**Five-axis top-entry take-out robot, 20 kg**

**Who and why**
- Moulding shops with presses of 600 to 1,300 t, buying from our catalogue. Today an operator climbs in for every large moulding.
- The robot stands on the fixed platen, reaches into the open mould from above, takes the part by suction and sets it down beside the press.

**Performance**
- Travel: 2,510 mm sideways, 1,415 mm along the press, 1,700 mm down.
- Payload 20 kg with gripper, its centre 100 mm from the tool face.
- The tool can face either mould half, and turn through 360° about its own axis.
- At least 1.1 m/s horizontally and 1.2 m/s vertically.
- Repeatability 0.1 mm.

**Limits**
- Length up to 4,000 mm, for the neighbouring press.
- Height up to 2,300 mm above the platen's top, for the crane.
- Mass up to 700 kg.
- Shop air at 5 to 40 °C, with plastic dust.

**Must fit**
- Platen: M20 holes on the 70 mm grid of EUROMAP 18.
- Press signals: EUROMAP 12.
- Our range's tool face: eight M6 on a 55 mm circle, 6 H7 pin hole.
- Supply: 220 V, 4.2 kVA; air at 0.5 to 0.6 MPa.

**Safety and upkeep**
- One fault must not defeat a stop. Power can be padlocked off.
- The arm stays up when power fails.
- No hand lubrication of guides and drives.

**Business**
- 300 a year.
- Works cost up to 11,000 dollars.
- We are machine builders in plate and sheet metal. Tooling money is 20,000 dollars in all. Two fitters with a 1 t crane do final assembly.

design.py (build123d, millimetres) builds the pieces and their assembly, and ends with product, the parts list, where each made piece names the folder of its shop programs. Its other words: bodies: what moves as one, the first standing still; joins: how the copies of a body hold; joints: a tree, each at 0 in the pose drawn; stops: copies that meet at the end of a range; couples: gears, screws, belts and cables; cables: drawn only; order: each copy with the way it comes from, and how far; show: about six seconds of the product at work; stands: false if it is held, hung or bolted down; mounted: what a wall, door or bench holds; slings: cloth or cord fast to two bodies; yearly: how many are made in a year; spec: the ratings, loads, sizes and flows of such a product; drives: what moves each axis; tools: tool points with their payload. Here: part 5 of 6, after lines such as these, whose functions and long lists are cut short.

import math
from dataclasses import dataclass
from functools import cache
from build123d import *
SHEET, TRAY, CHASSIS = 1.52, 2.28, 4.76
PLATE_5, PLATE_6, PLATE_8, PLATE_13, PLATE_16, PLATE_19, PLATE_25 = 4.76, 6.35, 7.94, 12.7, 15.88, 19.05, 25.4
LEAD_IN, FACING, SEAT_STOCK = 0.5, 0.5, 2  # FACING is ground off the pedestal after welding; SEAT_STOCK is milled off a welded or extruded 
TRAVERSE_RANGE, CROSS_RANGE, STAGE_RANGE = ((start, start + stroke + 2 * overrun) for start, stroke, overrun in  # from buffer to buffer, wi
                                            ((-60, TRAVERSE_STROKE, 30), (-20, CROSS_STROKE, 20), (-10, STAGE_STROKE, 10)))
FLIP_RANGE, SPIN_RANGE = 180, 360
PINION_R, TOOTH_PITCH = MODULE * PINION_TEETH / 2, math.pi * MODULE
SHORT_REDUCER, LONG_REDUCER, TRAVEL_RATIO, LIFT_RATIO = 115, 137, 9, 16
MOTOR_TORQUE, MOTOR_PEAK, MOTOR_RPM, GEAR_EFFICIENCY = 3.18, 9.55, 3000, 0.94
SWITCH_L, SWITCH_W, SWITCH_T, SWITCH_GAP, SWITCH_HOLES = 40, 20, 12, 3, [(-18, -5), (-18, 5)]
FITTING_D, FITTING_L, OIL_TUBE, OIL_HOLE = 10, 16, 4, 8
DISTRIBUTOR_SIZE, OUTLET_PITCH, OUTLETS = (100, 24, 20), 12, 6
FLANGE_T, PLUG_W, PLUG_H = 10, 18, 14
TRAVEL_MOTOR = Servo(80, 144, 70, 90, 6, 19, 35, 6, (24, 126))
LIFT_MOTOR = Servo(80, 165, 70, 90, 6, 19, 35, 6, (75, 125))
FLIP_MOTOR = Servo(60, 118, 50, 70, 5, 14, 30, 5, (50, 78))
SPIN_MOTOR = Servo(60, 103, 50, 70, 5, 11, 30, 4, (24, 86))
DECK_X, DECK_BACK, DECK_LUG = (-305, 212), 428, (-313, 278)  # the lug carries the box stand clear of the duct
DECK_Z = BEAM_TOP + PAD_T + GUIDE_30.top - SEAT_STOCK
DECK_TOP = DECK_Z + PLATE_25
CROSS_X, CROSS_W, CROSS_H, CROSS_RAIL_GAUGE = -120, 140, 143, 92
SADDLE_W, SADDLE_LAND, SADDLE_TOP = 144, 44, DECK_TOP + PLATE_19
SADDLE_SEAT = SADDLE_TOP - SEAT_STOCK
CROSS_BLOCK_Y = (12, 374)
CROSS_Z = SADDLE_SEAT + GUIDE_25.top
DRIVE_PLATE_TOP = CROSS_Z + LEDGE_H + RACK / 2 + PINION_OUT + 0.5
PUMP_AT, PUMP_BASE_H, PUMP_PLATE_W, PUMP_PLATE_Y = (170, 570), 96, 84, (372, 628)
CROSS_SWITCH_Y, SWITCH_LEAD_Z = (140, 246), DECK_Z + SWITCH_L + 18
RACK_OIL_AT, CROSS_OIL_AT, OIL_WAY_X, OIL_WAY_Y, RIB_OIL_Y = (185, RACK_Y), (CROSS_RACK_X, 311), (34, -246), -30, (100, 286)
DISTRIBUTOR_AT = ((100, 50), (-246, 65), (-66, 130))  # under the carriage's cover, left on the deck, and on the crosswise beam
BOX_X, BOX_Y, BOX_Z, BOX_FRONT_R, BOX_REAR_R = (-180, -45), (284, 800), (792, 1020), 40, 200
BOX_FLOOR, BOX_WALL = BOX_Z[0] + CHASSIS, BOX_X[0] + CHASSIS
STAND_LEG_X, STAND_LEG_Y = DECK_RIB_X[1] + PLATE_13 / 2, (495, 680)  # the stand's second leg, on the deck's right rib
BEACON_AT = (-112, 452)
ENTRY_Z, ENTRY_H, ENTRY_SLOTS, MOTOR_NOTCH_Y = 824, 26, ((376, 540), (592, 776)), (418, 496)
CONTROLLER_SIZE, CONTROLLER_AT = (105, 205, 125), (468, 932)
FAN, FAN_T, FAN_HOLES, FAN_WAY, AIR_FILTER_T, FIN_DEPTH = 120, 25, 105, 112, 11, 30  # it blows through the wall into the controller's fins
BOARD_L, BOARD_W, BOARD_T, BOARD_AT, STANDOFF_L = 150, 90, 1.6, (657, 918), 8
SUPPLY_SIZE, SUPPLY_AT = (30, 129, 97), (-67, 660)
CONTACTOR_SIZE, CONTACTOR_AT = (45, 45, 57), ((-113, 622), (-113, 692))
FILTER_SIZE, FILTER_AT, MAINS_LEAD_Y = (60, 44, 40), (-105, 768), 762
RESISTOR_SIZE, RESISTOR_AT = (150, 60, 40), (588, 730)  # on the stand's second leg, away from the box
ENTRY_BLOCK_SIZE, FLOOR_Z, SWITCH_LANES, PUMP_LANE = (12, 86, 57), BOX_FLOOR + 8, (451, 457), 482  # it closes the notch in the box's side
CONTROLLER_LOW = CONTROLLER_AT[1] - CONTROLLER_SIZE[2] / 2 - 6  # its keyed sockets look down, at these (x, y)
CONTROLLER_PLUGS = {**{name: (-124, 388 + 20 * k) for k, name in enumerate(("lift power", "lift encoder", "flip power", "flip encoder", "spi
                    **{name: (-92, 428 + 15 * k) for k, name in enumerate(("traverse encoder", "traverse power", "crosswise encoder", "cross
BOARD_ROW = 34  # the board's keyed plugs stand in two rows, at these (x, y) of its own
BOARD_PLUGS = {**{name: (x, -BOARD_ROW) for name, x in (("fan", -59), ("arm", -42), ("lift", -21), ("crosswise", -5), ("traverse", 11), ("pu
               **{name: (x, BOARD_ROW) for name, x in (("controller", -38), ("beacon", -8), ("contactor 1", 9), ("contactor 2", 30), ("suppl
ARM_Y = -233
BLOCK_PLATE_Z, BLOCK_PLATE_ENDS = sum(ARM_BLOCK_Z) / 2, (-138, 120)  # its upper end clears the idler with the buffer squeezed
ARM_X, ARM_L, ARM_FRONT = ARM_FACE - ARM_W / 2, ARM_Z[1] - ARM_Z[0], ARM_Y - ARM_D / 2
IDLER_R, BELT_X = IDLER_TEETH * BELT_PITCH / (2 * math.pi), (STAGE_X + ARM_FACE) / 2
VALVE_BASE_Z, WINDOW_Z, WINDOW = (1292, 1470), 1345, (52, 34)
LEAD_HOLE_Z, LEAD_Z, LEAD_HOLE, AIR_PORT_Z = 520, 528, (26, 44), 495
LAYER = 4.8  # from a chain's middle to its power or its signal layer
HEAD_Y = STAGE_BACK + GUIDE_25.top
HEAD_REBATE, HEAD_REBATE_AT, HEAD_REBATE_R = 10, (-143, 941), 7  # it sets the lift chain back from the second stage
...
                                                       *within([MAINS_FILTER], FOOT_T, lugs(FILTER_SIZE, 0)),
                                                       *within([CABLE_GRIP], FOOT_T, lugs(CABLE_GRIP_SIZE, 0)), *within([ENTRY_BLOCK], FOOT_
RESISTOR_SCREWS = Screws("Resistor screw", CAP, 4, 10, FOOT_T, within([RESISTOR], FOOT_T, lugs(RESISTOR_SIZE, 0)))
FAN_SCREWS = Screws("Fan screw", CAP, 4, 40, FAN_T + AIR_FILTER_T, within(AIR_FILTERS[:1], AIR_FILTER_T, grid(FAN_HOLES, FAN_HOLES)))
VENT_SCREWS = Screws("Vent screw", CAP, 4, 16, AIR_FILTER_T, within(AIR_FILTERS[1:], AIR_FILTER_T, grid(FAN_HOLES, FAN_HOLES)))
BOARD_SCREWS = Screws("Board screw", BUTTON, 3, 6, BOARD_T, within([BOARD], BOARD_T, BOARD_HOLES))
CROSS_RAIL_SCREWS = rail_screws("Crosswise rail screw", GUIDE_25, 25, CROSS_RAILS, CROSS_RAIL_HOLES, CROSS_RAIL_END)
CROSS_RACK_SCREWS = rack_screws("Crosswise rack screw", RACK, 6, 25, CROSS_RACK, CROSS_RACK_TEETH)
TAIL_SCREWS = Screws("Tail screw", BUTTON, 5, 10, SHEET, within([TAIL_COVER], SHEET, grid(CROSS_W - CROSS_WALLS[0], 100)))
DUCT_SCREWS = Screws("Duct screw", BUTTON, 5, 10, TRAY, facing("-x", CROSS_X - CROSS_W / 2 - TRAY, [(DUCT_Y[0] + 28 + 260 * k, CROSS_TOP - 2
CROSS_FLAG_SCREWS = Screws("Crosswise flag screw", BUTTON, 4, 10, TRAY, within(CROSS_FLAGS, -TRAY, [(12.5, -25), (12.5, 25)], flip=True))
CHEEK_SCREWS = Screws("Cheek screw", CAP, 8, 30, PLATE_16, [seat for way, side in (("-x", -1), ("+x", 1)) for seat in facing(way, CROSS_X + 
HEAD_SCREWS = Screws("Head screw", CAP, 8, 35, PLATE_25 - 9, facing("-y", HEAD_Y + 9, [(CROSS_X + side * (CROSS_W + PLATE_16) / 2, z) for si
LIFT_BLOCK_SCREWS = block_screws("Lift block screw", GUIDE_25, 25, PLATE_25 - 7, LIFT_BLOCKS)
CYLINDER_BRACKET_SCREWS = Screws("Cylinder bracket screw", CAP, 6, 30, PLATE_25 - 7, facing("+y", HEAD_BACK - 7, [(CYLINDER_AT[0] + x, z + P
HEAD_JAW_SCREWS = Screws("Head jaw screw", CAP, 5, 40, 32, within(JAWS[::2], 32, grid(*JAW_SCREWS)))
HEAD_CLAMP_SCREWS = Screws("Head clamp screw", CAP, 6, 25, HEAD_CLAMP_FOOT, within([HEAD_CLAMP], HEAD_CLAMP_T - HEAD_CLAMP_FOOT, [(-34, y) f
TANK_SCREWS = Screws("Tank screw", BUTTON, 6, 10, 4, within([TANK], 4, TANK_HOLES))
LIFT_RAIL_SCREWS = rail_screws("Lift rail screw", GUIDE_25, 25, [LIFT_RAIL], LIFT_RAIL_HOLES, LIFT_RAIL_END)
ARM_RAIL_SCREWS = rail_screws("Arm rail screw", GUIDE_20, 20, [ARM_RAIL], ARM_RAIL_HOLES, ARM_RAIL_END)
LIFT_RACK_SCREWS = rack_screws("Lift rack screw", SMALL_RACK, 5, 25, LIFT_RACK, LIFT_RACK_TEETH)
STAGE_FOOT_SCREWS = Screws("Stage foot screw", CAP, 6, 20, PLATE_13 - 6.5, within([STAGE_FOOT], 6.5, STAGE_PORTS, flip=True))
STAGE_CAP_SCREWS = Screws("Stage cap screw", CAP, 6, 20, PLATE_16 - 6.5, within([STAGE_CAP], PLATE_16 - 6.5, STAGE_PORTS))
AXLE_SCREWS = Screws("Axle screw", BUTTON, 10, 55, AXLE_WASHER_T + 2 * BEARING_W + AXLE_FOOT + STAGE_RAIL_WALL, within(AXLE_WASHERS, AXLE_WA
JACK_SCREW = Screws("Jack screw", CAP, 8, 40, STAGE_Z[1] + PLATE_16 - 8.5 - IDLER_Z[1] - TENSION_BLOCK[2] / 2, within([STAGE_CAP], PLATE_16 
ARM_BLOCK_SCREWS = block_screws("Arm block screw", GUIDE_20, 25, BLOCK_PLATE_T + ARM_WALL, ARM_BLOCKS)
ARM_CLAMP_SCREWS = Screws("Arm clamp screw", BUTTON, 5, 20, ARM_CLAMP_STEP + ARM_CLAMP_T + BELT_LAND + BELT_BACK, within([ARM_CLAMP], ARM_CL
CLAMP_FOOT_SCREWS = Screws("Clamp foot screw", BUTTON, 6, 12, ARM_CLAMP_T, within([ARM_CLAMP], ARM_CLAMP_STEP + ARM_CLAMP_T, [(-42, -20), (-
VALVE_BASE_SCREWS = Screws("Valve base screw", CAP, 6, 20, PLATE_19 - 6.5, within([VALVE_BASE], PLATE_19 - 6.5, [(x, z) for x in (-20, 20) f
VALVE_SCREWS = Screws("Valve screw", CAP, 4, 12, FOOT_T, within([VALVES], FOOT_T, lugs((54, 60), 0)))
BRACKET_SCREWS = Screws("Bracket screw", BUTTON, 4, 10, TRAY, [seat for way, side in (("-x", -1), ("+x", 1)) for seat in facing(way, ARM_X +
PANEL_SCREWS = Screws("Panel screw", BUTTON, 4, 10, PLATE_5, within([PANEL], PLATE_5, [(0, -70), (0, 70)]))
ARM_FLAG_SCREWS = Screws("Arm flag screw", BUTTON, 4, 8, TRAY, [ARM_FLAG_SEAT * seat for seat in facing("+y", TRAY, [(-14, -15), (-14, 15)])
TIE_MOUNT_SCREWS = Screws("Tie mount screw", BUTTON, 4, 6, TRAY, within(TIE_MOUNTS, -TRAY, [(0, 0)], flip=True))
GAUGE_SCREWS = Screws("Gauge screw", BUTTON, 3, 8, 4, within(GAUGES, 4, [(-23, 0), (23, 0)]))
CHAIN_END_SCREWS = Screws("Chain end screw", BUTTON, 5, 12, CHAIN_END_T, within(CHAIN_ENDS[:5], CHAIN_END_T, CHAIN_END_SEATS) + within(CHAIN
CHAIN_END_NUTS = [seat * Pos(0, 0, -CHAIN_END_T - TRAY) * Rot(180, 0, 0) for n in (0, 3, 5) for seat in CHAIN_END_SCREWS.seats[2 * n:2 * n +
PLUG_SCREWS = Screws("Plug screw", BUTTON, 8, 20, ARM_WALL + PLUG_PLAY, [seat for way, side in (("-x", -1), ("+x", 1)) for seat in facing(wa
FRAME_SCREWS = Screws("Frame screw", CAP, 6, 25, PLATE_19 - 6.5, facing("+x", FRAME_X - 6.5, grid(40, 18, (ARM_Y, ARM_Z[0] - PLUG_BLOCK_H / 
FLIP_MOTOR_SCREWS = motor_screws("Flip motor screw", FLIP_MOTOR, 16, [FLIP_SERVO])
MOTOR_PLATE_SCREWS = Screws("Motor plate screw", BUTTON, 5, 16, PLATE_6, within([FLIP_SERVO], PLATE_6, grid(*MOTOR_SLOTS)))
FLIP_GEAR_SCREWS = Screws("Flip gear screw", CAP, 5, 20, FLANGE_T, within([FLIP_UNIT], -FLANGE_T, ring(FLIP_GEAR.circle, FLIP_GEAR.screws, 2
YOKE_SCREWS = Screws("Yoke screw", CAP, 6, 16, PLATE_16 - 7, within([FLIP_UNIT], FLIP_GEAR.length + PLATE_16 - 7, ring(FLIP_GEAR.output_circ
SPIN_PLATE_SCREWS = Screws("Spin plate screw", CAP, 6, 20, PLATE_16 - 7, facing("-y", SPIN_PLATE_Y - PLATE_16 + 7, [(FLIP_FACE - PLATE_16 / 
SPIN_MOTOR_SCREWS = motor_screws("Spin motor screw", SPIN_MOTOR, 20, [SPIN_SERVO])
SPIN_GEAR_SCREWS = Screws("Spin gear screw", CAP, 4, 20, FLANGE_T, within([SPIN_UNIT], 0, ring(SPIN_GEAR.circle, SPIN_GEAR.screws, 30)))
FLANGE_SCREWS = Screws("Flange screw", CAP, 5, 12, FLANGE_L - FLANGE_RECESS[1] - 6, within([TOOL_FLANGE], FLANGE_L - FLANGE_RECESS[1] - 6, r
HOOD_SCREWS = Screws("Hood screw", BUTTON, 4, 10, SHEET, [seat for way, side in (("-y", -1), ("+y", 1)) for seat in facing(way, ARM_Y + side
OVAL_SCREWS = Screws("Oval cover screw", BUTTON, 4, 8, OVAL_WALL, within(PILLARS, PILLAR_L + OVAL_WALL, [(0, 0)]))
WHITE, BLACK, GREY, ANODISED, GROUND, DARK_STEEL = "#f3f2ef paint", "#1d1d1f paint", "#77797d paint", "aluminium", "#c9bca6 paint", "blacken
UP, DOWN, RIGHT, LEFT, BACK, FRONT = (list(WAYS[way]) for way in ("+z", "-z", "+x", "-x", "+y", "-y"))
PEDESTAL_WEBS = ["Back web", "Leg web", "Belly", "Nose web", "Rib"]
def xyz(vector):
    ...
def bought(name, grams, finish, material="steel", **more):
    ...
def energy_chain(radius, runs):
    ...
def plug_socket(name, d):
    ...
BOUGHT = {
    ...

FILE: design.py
    **{f"{name} cable entry": bought(f"split cable entry strip {y1 - y0} x {ENTRY_H} with cord grips, for {len(leads)} leads", 0.25 * (y1 - y0), "black rubber", "rubber NBR")
       for name, (y0, y1), leads in zip(("Drive", "Supply"), ENTRY_SLOTS, ENTRY_LEADS)},
    "Mains socket": plug_socket("keyed panel connector, 3 poles with earth, 250 V 25 A", SOCKET_THREAD),
    "Main switch": bought("padlockable flush-mounting main switch-disconnector, 2 poles 250 V 25 A, with earth terminal and gasket", 160, "#c0281e plastic", "PA6"),
    "Main switch nut": {"bought": "ISO4032 M4"},
    "Press socket": bought("rectangular 32-pole panel connector 32A with gasket, to EUROMAP 12", 260, GREY, "aluminium"),
    "Pendant socket": plug_socket("keyed panel connector, 19 poles, for the teach pendant with its stop and reset buttons", GLAND_THREAD),
    "Fence socket": plug_socket("keyed panel connector, 4 poles, for the two contacts of the fence's door", GLAND_THREAD),
    "Chain end": bought(f"end bracket with strain-relief comb for energy chain {CHAIN_W} x {CHAIN_H}", 22, "#39393b plastic", "PA6"),
    "Traverse chain": energy_chain(TRAVERSE_CHAIN_R, 2 * TRAVERSE_CHAIN_X[2] - sum(TRAVERSE_CHAIN_X[:2])),
    "Crosswise chain": energy_chain(CROSS_CHAIN_R, 2 * CROSS_CHAIN_Y[2] - sum(CROSS_CHAIN_Y[:2])),
    "Lift chain": energy_chain(LIFT_CHAIN_R, 2 * LIFT_CHAIN_Z[2] - sum(LIFT_CHAIN_Z[:2])),
}


def some(name, *numbers):
    """Copies of a piece, the first if no number is given."""
    return [f"{name}-{n}" for n in numbers or (1,)]


def firsts(*names):
    return [f"{name}-1" for name in names]


def upto(name, count):
    return some(name, *range(1, count + 1))


def studs(*names):
    return [f"Earth stud-{list(EARTH_STUDS).index(name) + 1}" for name in names]


def every(*sets):
    return [copy for screws in sets for copy in upto(screws.name, len(screws.seats))]


def share(screws, parts, *which):
    """The screws of some of the `parts` equal places that a set serves, counted from 1."""
    each = len(screws.seats) // parts
    return [copy for k in which for copy in every(screws)[(k - 1) * each:k * each]]


BODIES = {
    "frame": [],

    "carriage": [*firsts("Deck", "Front plate", "Left rib", "Right rib", "Saddle", "Drive post", "Drive plate", "Carriage cover", "Cover lid", "Chain hanger", "Tray beam", "Tray prop", "Crosswise tray",
                         "Pump plate", "Oil pump", "Oil reservoir", "Box stand", "Box chassis", "Box cover", "Box side", "Beacon", "Controller", "Fan", "IO board", "Power supply",
                         "Mains filter", "Braking resistor", "Cable grip", "Entry block", "Drive cable entry", "Supply cable entry", "Crosswise chain"),
                 *studs("chassis", "chassis top", "box cover", "deck"), *some("Earth nut", 2), *upto("Oil distributor", 2), *upto("Air filter", 2),
                 *upto("Traverse block", 6), *upto("Oil fitting", 10), *upto("Crosswise block", 4), *upto("Stop block", 2), *upto("Travel reducer", 2), *upto("Travel motor", 2),
                 *upto("Proximity switch", 5), *upto("Board standoff", len(STANDOFFS)), *upto("Contactor", 2), *some("Dowel", 3, 4, 5, 6), *some("Panel nut", 2), *some("Chain end", 2, 3),
                 *every(TOP_BLOCK_SCREWS, FRONT_BLOCK_SCREWS, SADDLE_SCREWS, SADDLE_BOLTS, CROSS_BLOCK_SCREWS, POST_SCREWS, HANGER_SCREWS, CROSS_TRAY_SCREWS, PUMP_PLATE_SCREWS,
                        PUMP_SCREWS, COVER_SCREWS, STAND_SCREWS, BOX_SCREWS, BOX_COVER_SCREWS, CONTROLLER_SCREWS, UNIT_SCREWS, RESISTOR_SCREWS, FAN_SCREWS, VENT_SCREWS, BOARD_SCREWS),
                 *share(REDUCER_SCREWS, 3, 1, 2), *share(MOTOR_SCREWS, 3, 1, 2), *share(SWITCH_SCREWS, 8, 1, 2, 3, 4, 5), *share(CHAIN_END_SCREWS, 6, 2, 3),
                 *share(STOP_SCREWS, 5, 1, 2), *share(DISTRIBUTOR_SCREWS, 3, 1, 2)],
    "crosswise beam": [*firsts("Crosswise beam", "Crosswise rack", "Tail cover", "Cable duct", "Head plate", "Lift reducer", "Lift motor", "Cylinder foot", "Cylinder steady", "Balance cylinder",
                               "Cylinder nut", "Air tank", "Balance regulator", "Rack oiler", "Head clamp", "Lift chain"), *some("Belt jaw", 1, 3), *studs("crosswise beam", "head"),
                       *upto("Crosswise rail", 2), *upto("Crosswise flag", 2), *upto("Head cheek", 2), *upto("Lift block", 2), *some("Stop block", 3, 4), *some("Buffer", 3, 4), *some("Dowel", 7, 8),
                       *some("Proximity switch", 6, 7, 8), *some("Chain end", 4, 5), *some("Chain end nut", 3, 4), *some("Oil distributor", 3), *some("Oil fitting", 11, 12),
                       *every(CROSS_RAIL_SCREWS, CROSS_RACK_SCREWS, TAIL_SCREWS, DUCT_SCREWS, CROSS_FLAG_SCREWS, CHEEK_SCREWS, HEAD_SCREWS, LIFT_BLOCK_SCREWS, CYLINDER_BRACKET_SCREWS,
                              HEAD_CLAMP_SCREWS, HEAD_JAW_SCREWS, TANK_SCREWS),
                       *share(REDUCER_SCREWS, 3, 3), *share(MOTOR_SCREWS, 3, 3), *share(SWITCH_SCREWS, 8, 6, 7, 8), *share(CHAIN_END_SCREWS, 6, 4, 5),
                       *share(STOP_SCREWS, 5, 3, 4), *share(DISTRIBUTOR_SCREWS, 3, 3)],
    "first stage": [*firsts("First stage", "Stage foot", "Stage cap", "Lift rail", "Arm rail", "Lift rack", "Doubling belt", "Piston rod", "Floating joint", "Rod nut"),
                    *upto("Tension block", 2), *upto("Idler axle", 2), *upto("Axle washer", 2), *upto("Bearing inner ring", 4), *some("Buffer", 5, 6, 7), "Stop block-5", "Dowel-9",
                    *every(LIFT_RAIL_SCREWS, ARM_RAIL_SCREWS, LIFT_RACK_SCREWS, STAGE_FOOT_SCREWS, STAGE_CAP_SCREWS, AXLE_SCREWS, JACK_SCREW), *share(STOP_SCREWS, 5, 5)],
    "second stage": [*firsts("Second stage", "Block plate", "Arm clamp", "Arm flag", "Valve base", "Vacuum valves", "Chain bracket", "Switch panel", "Wrist plug", "Wrist frame", "Motor plate", "Flip motor",
                             "Flip circular spline", "Wrist belt", "Oval cover", "Wrist hood", "Lead grommet"), *upto("Bracket cheek", 2), *upto("Hood side", 2),
                     *upto("Arm block", 2), *upto("Vacuum switch", 2), *upto("Tool air port", 2), *upto("Cover pillar", 4), *some("Belt jaw", 2), *some("Chain end", 6),
                     *some("Chain end nut", 5, 6), *upto("Pin", 4), *studs("second stage"), *some("Oil fitting", 13, 14), *upto("Tie mount", len(TIE_MOUNTS)),
                     *every(ARM_BLOCK_SCREWS, ARM_CLAMP_SCREWS, CLAMP_FOOT_SCREWS, VALVE_BASE_SCREWS, VALVE_SCREWS, BRACKET_SCREWS, PANEL_SCREWS, GAUGE_SCREWS, PLUG_SCREWS, FRAME_SCREWS,
                            FLIP_MOTOR_SCREWS, MOTOR_PLATE_SCREWS, FLIP_GEAR_SCREWS, HOOD_SCREWS, OVAL_SCREWS, ARM_FLAG_SCREWS, TIE_MOUNT_SCREWS), *share(CHAIN_END_SCREWS, 6, 6)],
    "yoke": [*firsts("Flip flexspline", "Yoke", "Spin plate", "Spin motor", "Spin circular spline", "Clock pin"), *some("Pin", 5, 6), "Dowel-10",
             *every(YOKE_SCREWS, SPIN_PLATE_SCREWS, SPIN_MOTOR_SCREWS, SPIN_GEAR_SCREWS)],
    "tool flange": [*firsts("Spin flexspline", "Tool flange"), "Clock pin-2", *every(FLANGE_SCREWS)],
    "flip rotor": firsts("Flip rotor", "Wrist pulley", "Set screw"),
    "flip input": ["Flip wave generator-1", "Wrist pulley-2", "Set screw-2"],
    "spin rotor": firsts("Spin rotor", "Spin wave generator"),
    "lower idler": ["Idler-1", "Circlip-1", *some("Bearing outer ring", 1, 2)],
    "upper idler": ["Idler-2", "Circlip-2", *some("Bearing outer ring", 3, 4)],
}


@dataclass(frozen=True)
class RackDrive:
    """A linear axis: its motor and reducer are copy `copy` of the pieces called `kind`; `hand` is the way its pinion turns."""
    joint: str
    body: str
    kind: str
    copy: int
    number: int
    rack: str
    hand: int
    ratio: int

    def part(self, name):
        return f"{self.kind} {name}-{self.copy}"


RACK_DRIVES = [RackDrive("traverse", "carriage", "Travel", 1, 1, "Traverse rack-1", 1, TRAVEL_RATIO), RackDrive("crosswise", "carriage", "Travel", 2, 2, "Crosswise rack-1", -1, TRAVEL_RATIO),
               RackDrive("lift", "crosswise beam", "Lift", 1, 3, "Lift rack-1", -1, LIFT_RATIO)]


def joint(name, kind, on, moves, at, axis=None, **more):
    return {"name": name, "type": kind, "on": on, "moves": moves, "at": xyz(at.position), "axis": axis or xyz(at.z_axis.direction), **more}


JOINTS = [joint("traverse", "slide", "frame", "carriage", TOP_BLOCKS[1], RIGHT, range=list(TRAVERSE_RANGE)),
          joint("crosswise", "slide", "carriage", "crosswise beam", place((CROSS_X, sum(CROSS_BLOCK_Y) / 2, CROSS_Z)), FRONT, range=list(CROSS_RANGE)),
          joint("lift", "slide", "crosswise beam", "first stage", LIFT_BLOCKS[0], DOWN, range=list(STAGE_RANGE)),
          joint("telescope", "slide", "first stage", "second stage", ARM_BLOCKS[0], DOWN, range=list(STAGE_RANGE)),
          joint("flip", "hinge", "second stage", "yoke", FLIP_UNIT, RIGHT, range=[0, FLIP_RANGE]),
          joint("spin", "hinge", "yoke", "tool flange", SPIN_UNIT, range=[-SPIN_RANGE / 2, SPIN_RANGE / 2]),
          joint("flip input", "hinge", "second stage", "flip input", FLIP_UNIT, RIGHT), joint("flip rotor", "hinge", "second stage", "flip rotor", FLIP_SERVO),
          joint("spin rotor", "hinge", "yoke", "spin rotor", SPIN_SERVO),
          *(joint(name, "hinge", "first stage", name, idler, RIGHT) for name, idler in zip(("lower idler", "upper idler"), IDLERS))]
COUPLES = [
    # One run of the doubling belt is clamped to the head and the other to the second stage, which so goes twice as far as the first.
    {"follows": "lower idler", "drive": "lift", "ratio": 180 / (math.pi * IDLER_R), "between": firsts("Idler", "Belt jaw"), "belt": "Doubling belt-1"},
    {"follows": "telescope", "drive": "lower idler", "ratio": math.pi * IDLER_R / 180, "between": ["Belt jaw-2", "Idler-1"], "belt": "Doubling belt-1"},
    {"follows": "upper idler", "drive": "lower idler", "between": some("Idler", 2, 1), "belt": "Doubling belt-1"},
    {"follows": "flip input", "drive": "flip", "ratio": -WAVE_RATIO, "between": firsts("Flip wave generator", "Flip flexspline"), "unit": True},
    {"follows": "flip rotor", "drive": "flip input", "between": some("Wrist pulley", 1, 2), "belt": "Wrist belt-1"},
    {"follows": "spin rotor", "drive": "spin", "ratio": -WAVE_RATIO, "between": firsts("Spin wave generator", "Spin flexspline"), "unit": True}]
SERVO_DRIVES = [{"joint": "flip", "by": firsts("Flip motor", "Flip rotor"), "rated": 52, "peak": 107, "speed": 180, "brake": True},
                {"joint": "spin", "by": firsts("Spin motor", "Spin rotor"), "rated": 24, "peak": 54, "speed": 180, "brake": True}]
for axis, seat in zip(RACK_DRIVES, DRIVES):
    gear, rotor, pull = f"{axis.joint} pinion", f"{axis.joint} rotor", axis.ratio * GEAR_EFFICIENCY * 1000 / PINION_R
    BODIES[gear] = [axis.part("reducer output"), *(f"{name}-{axis.number}" for name in ("Pinion", "End washer", PINION_SCREWS.name))]
    BODIES[rotor] = [axis.part("rotor"), axis.part("reducer input")]
    JOINTS += [joint(name, "hinge", axis.body, name, seat) for name in (gear, rotor)]
    COUPLES += [{"follows": gear, "drive": axis.joint, "ratio": axis.hand * 180 / (math.pi * PINION_R), "between": [f"Pinion-{axis.number}", axis.rack]},
                {"follows": rotor, "drive": gear, "ratio": axis.ratio, "between": [axis.part("reducer input"), axis.part("reducer output")], "unit": True}]
    SERVO_DRIVES.append({"joint": axis.joint, "by": [axis.part("motor"), axis.part("rotor")], "rated": round(MOTOR_TORQUE * pull), "peak": round(MOTOR_PEAK * pull),
                         "speed": round(MOTOR_RPM / 60 / axis.ratio * 2 * math.pi * PINION_R), "brake": axis.joint == "lift"})

JOINS = [*([f"{web}-1", cheek, "weld"] for web in ("Foot", "Top plate", *PEDESTAL_WEBS) for cheek in firsts("Front cheek", "Rear cheek")),
         *([pad_copy, "Traverse beam-1", "weld"] for pad_copy in (*upto("Rail pad", len(RAIL_PADS)), *upto("Rack pad", len(RACK_PADS)), *upto("Sole pad", len(SOLE_PADS)))),
         *([plate, "Deck-1", "weld"] for plate in firsts("Front plate", "Left rib", "Right rib")), ["Drive post-1", "Deck-1", "weld"],
         *([end, "Junction box-1", "weld"] for end in firsts("Junction end", "Gland end")), ["Lid gasket-1", "Junction lid-1", "glue"], ["Cover lid-1", "Carriage cover-1", "weld"], ["Box side-1", "Box cover-1", "weld"],
         *([cheek, "Chain bracket-1", "weld"] for cheek in upto("Bracket cheek", 2)), *([side, "Wrist hood-1", "weld"] for side in upto("Hood side", 2)),
         *([dowel, plate, "press"] for dowel, plate in zip(upto("Dowel", 10), [*firsts("Top plate", "Top plate", "Deck", "Deck"), *upto("Stop block", 5), "Yoke-1"])),
         ["Clock pin-1", "Yoke-1", "press"], ["Clock pin-2", "Tool flange-1", "press"],
         *([pin, holder, "press"] for pin, holder in zip(upto("Pin", 6), firsts("Arm clamp", "Arm clamp", "Wrist plug", "Wrist plug", "Yoke", "Yoke"))),
         *([plug, "Traverse beam-1", "snap"] for plug in upto("Hole plug", len(ACCESS_HOLES))), ["Lead grommet-1", "Second stage-1", "snap"],
         *([entry, "Box chassis-1", "snap"] for entry in firsts("Drive cable entry", "Supply cable entry")), *([f"Circlip-{n}", f"Idler-{n}", "snap"] for n in (1, 2)),
         *([ring_copy, f"Idler-{k // 2 + 1}", "press"] for k, ring_copy in enumerate(upto("Bearing outer ring", 4)))]
STOPS = [{"joint": name, "at": at, "between": [f"Buffer-{n}", other]} for n, (name, at, other) in enumerate(
    (*(("traverse", end, "Deck-1") for end in TRAVERSE_RANGE), *(("crosswise", end, stop) for end, stop in zip(CROSS_RANGE, upto("Stop block", 2))),
     *(("lift", end, "Head plate-1") for end in STAGE_RANGE), ("telescope", STAGE_RANGE[1], "Block plate-1")), 1)]


POWER, SIGNAL, HOSE, RED, EARTH, NYLON = "black rubber", "#2c2c2e plastic", "#30333a plastic", "#c0281e plastic", "#7fae2e plastic", "#e6e2d6 plastic"
CABLE_BEND, ARM_LANES = 3.4, 72  # radius in diameters; from the duct's lanes to the lift chain's
RISER_X, FALL_X, LEAD_X = -340, -362, -326  # left of the stand: the cables up to the box, those down to the crosswise chain, and switch leads
WRIST_LOOP_X, FLEXING_BEND = (-312, -294), 7.5  # the spin motor's power lead loops outside its encoder lead, and both bend and twist with the flip; radius in diameters
SERVICE_LOOP_Y = 345  # where the leads to the control box's cover turn back


def cable(d, finish, *way):
    """A cable through corner points, which are rounded. A name is the body of the corners after it; a fourth number is a corner's own radius."""
    corners = []
    for item in way:
        if isinstance(item, str):
            body = item
        else:
            corners.append((body, Vector(*item[:3]), item[3] if len(item) == 4 else CABLE_BEND * d))
    heads = [(b[1] - a[1]).normalized() for a, b in zip(corners, corners[1:])]
    through = []
    for (body, at, radius), before, after in zip(corners, heads[:1] + heads, heads + heads[-1:]):
        back = radius * (after - before).length / (after + before).length
        for point, head in ((at - before * back, before), (at + after * back, after)):
            if not through or (point - Vector(through[-1][1])).length > 0.5:
                through.append([body, xyz(point), xyz(head)])
    return {"d": d, "finish": finish, "through": through}


def to_controller(name, z=ENTRY_Z):
    x, y = CONTROLLER_PLUGS[name]
    return [(x, y, z), (x, y, CONTROLLER_LOW)]


def board_plug(name, aside=0):
    x, y = BOARD_PLUGS[name]
    return BOX_WALL + STANDOFF_L + BOARD_T + 8, BOARD_AT[0] + x + aside, BOARD_AT[1] + y


def up_to_board(name, aside=0):
    x, y, z = board_plug(name, aside)
    return [(x, y, ENTRY_Z), (x, y, z)]


def onto_board(name, x):
    _, y, z = board_plug(name)
    return [(x, y, z), board_plug(name)]


def traverse_run(y):
    """Through the traverse chain, in the lane at y."""
    low, r, (fixed, moving, loop) = TRAVERSE_CHAIN_Z, TRAVERSE_CHAIN_R, TRAVERSE_CHAIN_X
    return [(fixed - 90, y, low), (loop + r, y, low, r), (loop + r, y, low + 2 * r, r), "carriage", (moving, y, low + 2 * r)]


def supply_run(inside, name, lane, knee, end):
    """From inside the junction box, out by that gland, through the traverse chain and up into the control box."""
    return ["frame", *inside, (JUNCTION_END + 50, *GLAND_AT[name]), *traverse_run(lane), (RISER_X, lane, TRAVERSE_CHAIN_Z + 2 * TRAVERSE_CHAIN_R),
            (RISER_X, lane, knee), (RISER_X, end[0][1], knee + 130), (RISER_X, end[0][1], ENTRY_Z), *end]


def press_plug(name, out=0):
    """A plug of the press board, or a point `out` in front of it."""
    x, y = PRESS_BOARD_PLUGS[name]
    return PRESS_BOARD_X + x, JUNCTION_IN + STANDOFF_L + BOARD_T + 8 + out, JUNCTION_AT[1] - y


def socket_lead(name, rise, aside=(0, 0)):
    """Up from a socket's terminals."""
    x, y, z = Vector(*SOCKET_AT[name], JUNCTION_LOW + (SOCKET_IN / 2 if name == "press" else SOCKET_IN)) + Vector(*aside)
    return [(x, y, z), (x, y, z + rise)]


def crosswise_run(x, y, layer):
    """From over the deck at y into the crosswise chain's lane at x, and round it into the duct; layer 1 is the outer one."""
    r, low, (fixed, moving, loop) = CROSS_CHAIN_R + layer * LAYER, CROSS_CHAIN_Z - layer * LAYER, CROSS_CHAIN_Y
    return [(FALL_X, y, low), (x, y, low), (x, fixed, low), "crosswise beam", (x, loop + r, low, r), (x, loop + r, low + 2 * r, r)]


def duct_z(layer):
    return CROSS_CHAIN_Z + 2 * CROSS_CHAIN_R + layer * LAYER


def beam_run(start, x, y, layer, sag=0):
    """From a plug in the control box, out and down beside the stand, and on to the crosswise beam."""
    out = start[0][1]
    return ["carriage", *start[::-1], (FALL_X, out, ENTRY_Z), (FALL_X, out, 776 - (out - 388) / 5 - sag), (FALL_X, y, 690 - (y - 140) / 2), *crosswise_run(x, y, layer)]


def lift_run(x, layer, z):
    """From the duct's lane at x, up in front of the head and over the lift chain."""
    lane, r, rear, front = x + ARM_LANES, LIFT_CHAIN_R + layer * LAYER, LIFT_CHAIN_Y[1] + layer * LAYER, LIFT_CHAIN_Y[0] - layer * LAYER
    clear = rear - HEAD_REBATE
    return [(x, clear, z), (x, clear, 850), (lane, clear, 915), (lane, clear, 938), (lane, rear, 968), (lane, rear, LIFT_CHAIN_Z[1]), "first stage", (lane, rear, LIFT_CHAIN_Z[2] + r, r), (lane, front, LIFT_CHAIN_Z[2] + r, r),
            "second stage", (lane, front, LIFT_CHAIN_Z[0])]


def wrist_run(name, x, y, layer, inside):
    """A wrist motor's cable, as far as the top of its way down the second stage at x = inside."""
    z = WINDOW_Z - layer * LAYER
    return [*beam_run(to_controller(name), x, y, layer), *lift_run(x, layer, duct_z(layer)), (x + ARM_LANES, LIFT_CHAIN_Y[0] - layer * LAYER, z + 80), (inside, -318, z), (inside, ARM_Y - layer * LAYER, z)]


def motor_plug(place_of, motor, which, side=(0, 0)):
    """Where a lead leaves a motor's power (0) or encoder (1) plug: straight out, or through the side (across, along)."""
    out = motor.flange / 2 - 0.5 + (PLUG_H / 2 if any(side) else PLUG_H)
    return tuple((place_of * Pos(side[0] * PLUG_W / 2, out, side[1] * PLUG_W / 2 - motor.plugs[which])).position)


def motor_cables():
    for k, (kind, layer, finish) in enumerate((("power", 1, POWER), ("encoder", -1, SIGNAL))):
        big, small, tube_y = (8, 6)[k], (7, 6)[k], ARM_Y - layer * LAYER
        x, y, z = plug = motor_plug(MOTORS[0], TRAVEL_MOTOR, k, (-1, 0))
        rise, lane, low = (5, -12)[k], CONTROLLER_PLUGS[f"traverse {kind}"][1], (z, 735)[k]
        yield cable(big, finish, "carriage", plug, *([(x, y + 30, z), (x, y + 30, low)] if k else []), (x, lane, low), (rise, lane, low), (rise, lane, ENTRY_Z), *to_controller(f"traverse {kind}"))
        x, y, z = plug = motor_plug(MOTORS[1], TRAVEL_MOTOR, k)
        lane = CONTROLLER_PLUGS[f"crosswise {kind}"][1]
        yield cable(big, finish, "carriage", plug, (x, lane, z), *([(-15, lane, ENTRY_Z)] if k else []), *to_controller(f"crosswise {kind}", (z, ENTRY_Z)[k]))
        x, y, z = plug = motor_plug(MOTORS[2], LIFT_MOTOR, k, (-1, 0))
        turn, over = (2, -10)[k], (-195, -210)[k]
        yield cable(big, finish, *beam_run(to_controller(f"lift {kind}"), -232, 140 + 12 * k, layer), (-232, turn, duct_z(layer)), (over, turn, z), (over, y, z), plug)
        x, y, z = plug = motor_plug(FLIP_SERVO, FLIP_MOTOR, k)
        yield cable(small, finish, *wrist_run(f"flip {kind}", -245, 164 + 12 * k, layer, -180), (-180, tube_y, 520), (x, y, 470), plug)
        x, y, z = plug = motor_plug(SPIN_SERVO, SPIN_MOTOR, k)
        out, bend = WRIST_LOOP_X[k], FLEXING_BEND * small
        yield cable(small, finish, *wrist_run(f"spin {kind}", -258, 188 + 12 * k, layer, -192), (-192, tube_y, LEAD_Z), (out, tube_y, LEAD_Z, bend), (out, tube_y - 12, 440),
                    (out, tube_y - 40, 300, 200), "yoke", (out, y, z, bend), plug)


def switch_leads():
    for k, name in enumerate(("zone", "traverse")):
        y, inside, back, floor = SWITCHES[name].position.Y, 174 + 8 * k, SWITCH_LANES[k], -150 + 5 * k
        end = board_plug("traverse", 5 * k - 5)
        yield cable(4, SIGNAL, "carriage", *((DECK_X[1] + SWITCH_T / 2, y, z) for z in (DECK_Z + SWITCH_L, SWITCH_LEAD_Z)), (inside, y, SWITCH_LEAD_Z), (inside, back, SWITCH_LEAD_Z),
                    (26, back, SWITCH_LEAD_Z), (26, back, FLOOR_Z), (floor, back, FLOOR_Z), (floor, end[1], FLOOR_Z), end)
        y, z, end = CROSS_SWITCH_Y[k], SADDLE_SEAT + SWITCH_T / 2, up_to_board("crosswise", 5 * k - 2.5)
        yield cable(4, SIGNAL, "carriage", (CROSS_X + SADDLE_W / 2 - SWITCH_L, y, z), (-214, y, z), (-236, y, 622), (LEAD_X, y, 665), (LEAD_X, end[0][1], 778 - 12 * k), (LEAD_X, end[0][1], ENTRY_Z), *end)
    x, y, z = (SWITCHES["outside"] * Pos(-SWITCH_L, 0, SWITCH_T / 2)).position
    end = up_to_board("traverse", 5)
    yield cable(4, SIGNAL, "carriage", (x, y, z), (x, 318, z), (LEAD_X, 318, z), (LEAD_X, 318, 650), (LEAD_X, end[0][1], 752), (LEAD_X, end[0][1], ENTRY_Z), *end)
    for k, (name, (hole, z)) in enumerate(HEAD_LEADS.items()):
        x, turn, end = -279 - 6 * k, (26, 14, -100)[k], tuple((SWITCHES[name] * Pos(-SWITCH_L, 0, SWITCH_T / 2)).position)
        yield cable(4, SIGNAL, *beam_run(up_to_board("lift", 5 * k - 5), x, 226 + 10 * k, -1, 5 * k), (x, turn, duct_z(-1)), (x, turn, z), (hole, turn, z), (hole, end[1], z), end)

def arm_lines():
    """The valve island's hose and cable, and what goes on from it to the vacuum switches and the tool."""
    front, middle, under = ARM_FRONT - PLATE_19 - 48, VALVES.position.Z, VALVES.position.Z - 30
    yield cable(8, HOSE, "crosswise beam", (-257, TANK_AT[1] - TANK_L / 2 - PORT_BLOCK[1] + 1, PORT_Z), (-257, -40, PORT_Z), (-271, -100, 800), *lift_run(-271, 1, 800), (-199, LIFT_CHAIN_Y[0] - LAYER, middle - 6), (-199, front, middle - 6))
    yield cable(7, SIGNAL, *beam_run(up_to_board("arm"), -271, 214, -1), *lift_run(-271, -1, duct_z(-1)), (-199, LIFT_CHAIN_Y[0] + LAYER, middle + 12), (-199, front, middle + 12))
    for port in AIR_PORTS:
        x, y, z = port.position
        yield cable(6, HOSE, "second stage", (x, -318, under), (x, -318, WINDOW_Z), (x, -247, WINDOW_Z), (x, -247, z), (x, y - 16, z))
    for k, gauge in enumerate(GAUGES):  # lead and sensing tube in one sleeve
        x, y, z = -173, ARM_FRONT - PLATE_5 + 22, gauge.position.Z
        yield cable(4, SIGNAL, "second stage", (x, -302 - 8 * k, under), (x, -302 - 8 * k, WINDOW_Z + 10 - 8 * k), (x, -212 - 8 * k, WINDOW_Z + 10 - 8 * k), (x, -212 - 8 * k, z), (x, y, z))


def box_wiring():
    (x, first), (_, second) = CONTACTOR_AT
    top, filter_top, over = BOX_FLOOR + CONTACTOR_SIZE[2], BOX_FLOOR + FILTER_SIZE[2], 1003
    yield cable(7, POWER, "carriage", (x, FILTER_AT[1], filter_top), (x, FILTER_AT[1], top + 30), (x, second + 14, top + 30), (x, second + 14, top))
    yield cable(7, POWER, "carriage", (x, second - 10, top), (x, second - 10, top + 30), (x, first + 8, top + 30), (x, first + 8, top))
    yield cable(7, POWER, "carriage", (CONTROLLER_PLUGS["mains"][0], first - CONTACTOR_SIZE[1] / 2, ENTRY_Z), *to_controller("mains"))
    yield cable(5, POWER, "carriage", (-80, 765, filter_top), (-80, 765, 865), (-72, SUPPLY_AT[1] + SUPPLY_SIZE[1] / 2, 865))
    yield cable(4, EARTH, "carriage", (-135, 751, 814), (-152, 751, 814), (-152, *BOX_EARTH_AT), (BOX_WALL + LUG_T + 3, *BOX_EARTH_AT))
    yield cable(5, POWER, "carriage", (SUPPLY_AT[0], board_plug("supply")[1], BOX_FLOOR + SUPPLY_SIZE[2]), *onto_board("supply", SUPPLY_AT[0]))
    yield cable(8, SIGNAL, "carriage", (BOX_WALL + 60, CONTROLLER_AT[0] + CONTROLLER_SIZE[1] / 2 + 6, BOARD_AT[1] + BOARD_ROW), *onto_board("controller", BOX_WALL + 60))
    for n, y in ((1, first + 18), (2, second)):
        yield cable(4, SIGNAL, "carriage", (-128, y, top), (-128, y, top + 25), *onto_board(f"contactor {n}", -128))
    x, y, end = BOX_X[0] - FAN_T / 2, CONTROLLER_AT[0] + FAN / 2, up_to_board("fan")
    yield cable(4, SIGNAL, "carriage", (x, y, 885), (x, 560, 885), (-215, end[0][1], 860), (-215, end[0][1], ENTRY_Z), *end)
    x, y = BEACON_AT  # its lead lies in a loop, so that the cover lifts off
    yield cable(4, SIGNAL, "carriage", (x, y - 9, over + 6), (x, SERVICE_LOOP_Y, over), (x + 28, SERVICE_LOOP_Y, over), (x + 28, board_plug("beacon")[1], over), *onto_board("beacon", x + 28))
    x, y, z = STAND_LEG_X + PLATE_6 + RESISTOR_SIZE[2] / 2, CONTROLLER_PLUGS["resistor"][1], RESISTOR_AT[1] + 18
    yield cable(6, POWER, "carriage", (x, RESISTOR_AT[0] - RESISTOR_SIZE[0] / 2, z), (x, y, z), (x, y, ENTRY_Z), *to_controller("resistor"))
    end = board_plug("pump")
    yield cable(5, POWER, "carriage", (PUMP_AT[0] - 29, PUMP_AT[1], 570), (110, PUMP_AT[1], 570), (30, PUMP_LANE, 570), (30, PUMP_LANE, FLOOR_Z), (-139.5, PUMP_LANE, FLOOR_Z), (-139.5, end[1], FLOOR_Z), end)


def earth_bonds():
    """The box's cover, and the crosswise beam and second stage, which run on ball guides, have protective leads of their own."""
    at, head = {name: stud.position for name, stud in EARTH_STUDS.items()}, LUG_T + 3
    (x, y, z), (cx, cy, cz) = at["chassis top"], at["box cover"]
    yield cable(4, EARTH, "carriage", (x + head, y, z), (cx - 28, y, z), (cx - 28, SERVICE_LOOP_Y, z), (cx, SERVICE_LOOP_Y, z), (cx, cy, z - 1), (cx, cy, cz - head))
    (x, y, z), (bx, by, bz) = at["deck"], at["crosswise beam"]
    yield cable(4, EARTH, "carriage", (x, y + 5, z + 2.2), (x, y + 12, z + 2.2), (x, y + 45, CROSS_CHAIN_Z - LAYER), *crosswise_run(x, y, 1)[2:], (x, by, duct_z(1)),
                (x, by, 752), (-203, by, 752), (-203, by, bz + 2.2), (bx - 5, by, bz + 2.2))
    (x, y, z), (sx, sy, sz) = at["head"], at["second stage"]
    yield cable(4, EARTH, "crosswise beam", (x - 5, y, z + 2.2), (-284, y, z + 2.2), *lift_run(-284, -1, z + 2.2), (-212, LIFT_CHAIN_Y[0] + LAYER, sz + 90), (-212, -365, sz + 4), (sx, -350, sz), (sx, sy - head, sz))
    (x, y, z), (lx, ly, lz) = at["pedestal"], at["junction lid"]
    yield cable(4, EARTH, "frame", *socket_lead("mains", 20, (8, -2)), (x, y + 26, z), (x, y + head, z))
    yield cable(4, EARTH, "frame", *socket_lead("mains", 14, (-6, 6)), (844, 308, 222), (740, 308, 222), (740, 308, 280), (lx, ly - 28, lz), (lx, ly - head, lz))  # in a loop, so that the lid comes away


def junction_wiring():
    """The sockets, the stop button and the safety relay all meet on the press board."""
    for name, socket, d, rise, aside in (("press out", "press", 6, 38, -22), ("press in", "press", 7, 44, 14), ("fence", "fence", 4, 24, 0), ("pendant", "pendant", 4, 26, -6)):
        yield cable(d, SIGNAL, "frame", *socket_lead(socket, rise, (aside, 0)), press_plug(name, 20), press_plug(name))
    _, y, z = press_plug("safety relay", 33)
    yield cable(6, SIGNAL, "frame", press_plug("safety relay"), press_plug("safety relay", 33), (SAFETY_RELAY_X + SAFETY_RELAY_SIZE[0] / 2, y, z))
    (x, z), (_, y, top) = STOP_BUTTON_AT, press_plug("button", 55)
    yield cable(5, SIGNAL, "frame", press_plug("button"), press_plug("button", 55), (x - 42, y, top), (x - 42, y, z - 24), (x, y - 10, z), (x, LID_Y + SHEET - 42, z))


def supplies():
    yield cable(11, POWER, "frame", *socket_lead("mains", JUNCTION_SIZE[2] - MAIN_SWITCH_IN - SOCKET_IN))
    mains = [(MAIN_SWITCH_AT[0] + MAIN_SWITCH_W / 2, *GLAND_AT["mains"])]
    yield cable(11, POWER, *supply_run(mains, "mains", 311, 572, [(FILTER_AT[0] - FILTER_SIZE[0] / 2, MAINS_LEAD_Y, ENTRY_Z)]))
    yield cable(7, SIGNAL, *supply_run([press_plug("stop"), press_plug("stop", 43), (800, *GLAND_AT["stop"])], "stop", 297, 592, up_to_board("stop")))
    yield cable(9, SIGNAL, *supply_run([press_plug("controller"), press_plug("controller", 38), (900, *GLAND_AT["press"])], "press", 285, 615, to_controller("press")))
    yield cable(8, SIGNAL, *supply_run(socket_lead("pendant", GLAND_AT["pendant"][1] - JUNCTION_LOW - SOCKET_IN, (2, 0)), "pendant", 274, 638, to_controller("pendant")))
    (x, y, z), along, inlet = AIR_UNIT_AT, PEDESTAL_BACK + 10, REGULATOR_Y + 16
    yield cable(10, HOSE, "frame", (x + 45, y, z), (x + 75, y, z), (x + 130, along, z), (1020, along, z), *traverse_run(258), (FALL_X, 258, TRAVERSE_CHAIN_Z + 2 * TRAVERSE_CHAIN_R),
                *crosswise_run(-271, 258, 1), (-271, inlet, duct_z(1)), (-258, inlet, PORT_Z - PORT_BLOCK[2] / 2))
    (x, y, z), out = (CYLINDER_AT[0], CYLINDER_AT[1] + CYLINDER_D / 2, CYLINDER.position.Z + CYLINDER_PORT), REGULATOR.position.Z + 18
    yield cable(8, HOSE, "crosswise beam", (TANK_AT[0] + REGULATOR_W / 2, REGULATOR_Y, out), (-196, REGULATOR_Y, out), (-196, REGULATOR_Y, 790), (x, REGULATOR_Y, 790), (x, -95, 790), (x, -95, z), (x, y, z))


def oil_main():
    """From the pump through the three distributors, the last by way of the crosswise chain."""
    (a_in, a_out), (b_out, b_in), (c_in, _) = ([tuple((at * Pos(side * DISTRIBUTOR_SIZE[0] / 2, 0, DISTRIBUTOR_SIZE[2] / 2)).position) for side in (1, -1)] for at in DISTRIBUTORS)
    x, y, low, z, lane = PUMP_AT[0] + 52, PUMP_AT[1] + 36, DECK_Z - 8, a_in[2], -225
    yield cable(OIL_TUBE, RED, "carriage", (x, y, DECK_Z + PUMP_BASE_H - 30), (x, y, low, 45), (x, 285, low), (150, 285, low), (150, 285, z + 4), (200, 240, z + 4), (200, a_in[1], z), a_in)
    yield cable(OIL_TUBE, NYLON, "carriage", a_out, (OIL_WAY_X[0], a_out[1], z), *((x, OIL_WAY_Y, level) for x, levels in zip(OIL_WAY_X, ((z, 534), (534, z))) for level in levels), b_in)
    yield cable(OIL_TUBE, NYLON, "carriage", b_out, (b_out[0], 129, z), (-218, 129, z), (-218, 170, z), (lane, 215, CROSS_CHAIN_Z - LAYER), *crosswise_run(lane, 0, 1)[2:],
                (lane, 232, duct_z(1)), (-200, 200, 748), (-200, 200, c_in[2]), (c_in[0], 200, c_in[2]), c_in)


def oil_lines():
    """A metered outlet for each guide block and each rack; the last outlet on the crosswise beam is plugged."""
    def tube(body, distributor, outlet, top, *way):
        x, y, z = OIL_OUTLETS[distributor][outlet].position
        return cable(OIL_TUBE, NYLON, body, (x, y, z), (x, y, top), *way)

    ends, low, ways = [tuple((at * Pos(0, 0, FITTING_L)).position) for at in OIL_FITTINGS], DECK_TOP + 36, [outlet.position.X for outlet in OIL_OUTLETS[0]]
    for k, (_, y, z) in enumerate(ends[1:3]):
        yield tube("carriage", 0, k, low, (ways[k], OIL_WAY_Y, low), (ways[k], OIL_WAY_Y, 470), (ways[k], y, z), ends[1 + k])
    x, (_, y, z) = ways[2], ends[4]
    yield tube("carriage", 0, 2, low, (x, OIL_WAY_Y, low), (x, OIL_WAY_Y, 530), (x, 8, z), (x, y, z), ends[4])
    yield tube("carriage", 0, 3, 725, (CROSS_OIL_AT[0], DISTRIBUTOR_AT[0][1], 725), (*CROSS_OIL_AT, 725), (*CROSS_OIL_AT, DRIVE_PLATE_TOP - PLATE_25))
    yield tube("carriage", 0, 4, low + 14, (*RACK_OIL_AT, low + 14), (*RACK_OIL_AT, DECK_Z + SEAT_STOCK))
    yield tube("carriage", 0, 5, low, (190, y, low), (250, y, low), (250, y, z), ends[5])
    for k, end in enumerate((ends[0], ends[3])):
        yield tube("carriage", 1, k, low, (-328, end[1], low), (-328, *end[1:]), end)
    for k, (end, y, top) in enumerate(((ends[8], RIB_OIL_Y[0] + 3.5, 642), (ends[6], RIB_OIL_Y[0] - 3.5, 630), (ends[9], RIB_OIL_Y[1] - 3.5, 648), (ends[7], RIB_OIL_Y[1] + 3.5, 654))):
        yield tube("carriage", 1, 2 + k, top, *[(-224, 130, top)] * (k > 1), (-224, y, top), (-224, y, end[2]), (end[0], y, end[2]), end)
    for k, (hole, end) in enumerate(zip(HEAD_OIL_Z, ends[10:12])):
        x, away = DISTRIBUTOR_AT[2][0], 2 * k - 1
        yield tube("crosswise beam", 2, k, hole, (x, end[1], hole), (*end[:2], hole + 32 * away), end)
    x = OILER.position.X
    yield tube("crosswise beam", 2, 2, 848, (DISTRIBUTOR_AT[2][0], -50, 848), (DISTRIBUTOR_AT[2][0], -80, OILER_Z), (x, -110, OILER_Z), (x, HEAD_Y + 10, OILER_Z))
    for k, (end, layer) in enumerate(zip(ends[:11:-1], (1, -1))):
        x, y, z, lane, inside = -84 - 6 * k, -25 + 6 * k, 812 - 6 * k, -290, -199.5
        window, down, turn = WINDOW_Z - 10 * layer, ARM_Y + 17 + 3 * layer, BLOCK_PLATE_Z + 3 * layer
        yield tube("crosswise beam", 2, 3 + k, 812, (x, 100, z), (x, y, z), (lane, y, z), *lift_run(lane, layer, z), (lane + ARM_LANES, LIFT_CHAIN_Y[0] - layer * LAYER, window + 40), (inside, -318, window),
                   (inside, down, window), (inside, down, turn), (-165, ARM_Y, turn), (*end[:2], turn), end)


# ---------------------------------------------------------------- order of assembly
def put(copies, way=None, travel=60):
    copies = [f"{copies}-1"] if isinstance(copies, str) else copies
    return [{"put": copies, "from": way, "travel": travel} if way else {"put": copies}]


def moved(copies, *path):
    return [{"put": [f"{copies}-1"] if isinstance(copies, str) else copies, "path": [list(step) for step in path]}]


def laid_in(name, how="threaded"):  # chains are laid in their trays and clipped to their ends, and the wrist's belt is slipped over its pulleys
    return [{"put": firsts(name), "in_place": how}]


def drive_in(screws, parts=1, *which, reach=30):
    """A step for each way in which these screws go in."""
    chosen, ways = share(screws, parts, *(which or (1,))), {}
    for copy, seat in zip(every(screws), screws.seats):
        if copy in chosen:
            ways.setdefault(tuple(xyz(seat.z_axis.direction)), []).append(copy)
    return [step for way, copies in ways.items() for step in put(copies, list(way), screws.length + reach)]


def group(name, *steps):
    return [{"group": name, "steps": [step for several in steps for step in several]}]


def fit(name, way, travel):
    return put([f"@{name}"], way, travel)


def gear_motor(axis):
    """The reducer goes into its seat, then the pinion onto its shaft and the motor onto its flange."""
    out = xyz(DRIVES[axis.number - 1].z_axis.direction)
    back, n = [-v + 0 for v in out], axis.number
    return [*put([axis.part(name) for name in ("reducer", "reducer output", "reducer input")], back, 80), *drive_in(REDUCER_SCREWS, 3, n),
            *put(some("Pinion", n), out), *put(some("End washer", n), out), *drive_in(PINION_SCREWS, 3, n),
            *put([axis.part("motor"), axis.part("rotor")], back), *drive_in(MOTOR_SCREWS, 3, n, reach=170)]


def chain_end(n):
    first = {1: 1, 4: 3, 6: 5}.get(n)
    nuts = put(some("Chain end nut", first, first + 1), xyz(CHAIN_END_NUTS[first].z_axis.direction), 15) if first else []
    return [*put(some("Chain end", n), xyz(CHAIN_ENDS[n - 1].z_axis.direction), 45), *drive_in(CHAIN_END_SCREWS, 6, n), *nuts]


def idler_steps(n):
    return [*group(f"idler {n}", put(some("Idler", n)), *(put([f"Bearing outer ring-{k}", f"Bearing inner ring-{k}"], LEFT, 40) for k in (2 * n - 1, 2 * n)),
                   put(some("Circlip", n), LEFT, 20), put(some("Idler axle", n), RIGHT, 40)),
            *put(some("Tension block", n), (DOWN, UP)[n - 1], 100), *fit(f"idler {n}", LEFT, 40), *put(some("Axle washer", n), LEFT, 20), *drive_in(AXLE_SCREWS, 2, n)]


def buffered(name, copy, n):
    """A piece with buffer n screwed into it, as a group."""
    return group(name, put([copy]), put(some("Buffer", n), xyz(BUFFERS[n - 1].z_axis.direction), 30))


def stop_steps(n, buffer=None):
    """Stop block n gets its dowel and its buffer, and goes onto its seat."""
    up = xyz(STOP_BLOCKS[n - 1].z_axis.direction)
    more = put(some("Buffer", buffer), xyz(BUFFERS[buffer - 1].z_axis.direction), 30) if buffer else []
    return [*group(f"stop {n}", put(some("Stop block", n)), put(some("Dowel", n + 4), [-v + 0 for v in up], 20), more), *fit(f"stop {n}", up, 60), *drive_in(STOP_SCREWS, 5, n)]


def fittings(*numbers):
    return [step for n in numbers for step in put(some("Oil fitting", n), xyz(OIL_FITTINGS[n - 1].z_axis.direction), 12)]


def switches(way, *numbers):
    return [*put(some("Proximity switch", *numbers), way), *drive_in(SWITCH_SCREWS, len(SWITCHES), *numbers)]


def belt_jaw(n, aside=()):
    """A jaw goes in behind the belt and onto its teeth, while the copies `aside` are pushed down their rail."""
    step, = moved(some("Belt jaw", n), xyz(JAWS[n - 1].z_axis.direction * -5), (-60, 0, 0))
    return [{**step, "aside": dict.fromkeys(aside, [0, 0, -40])} if aside else step]
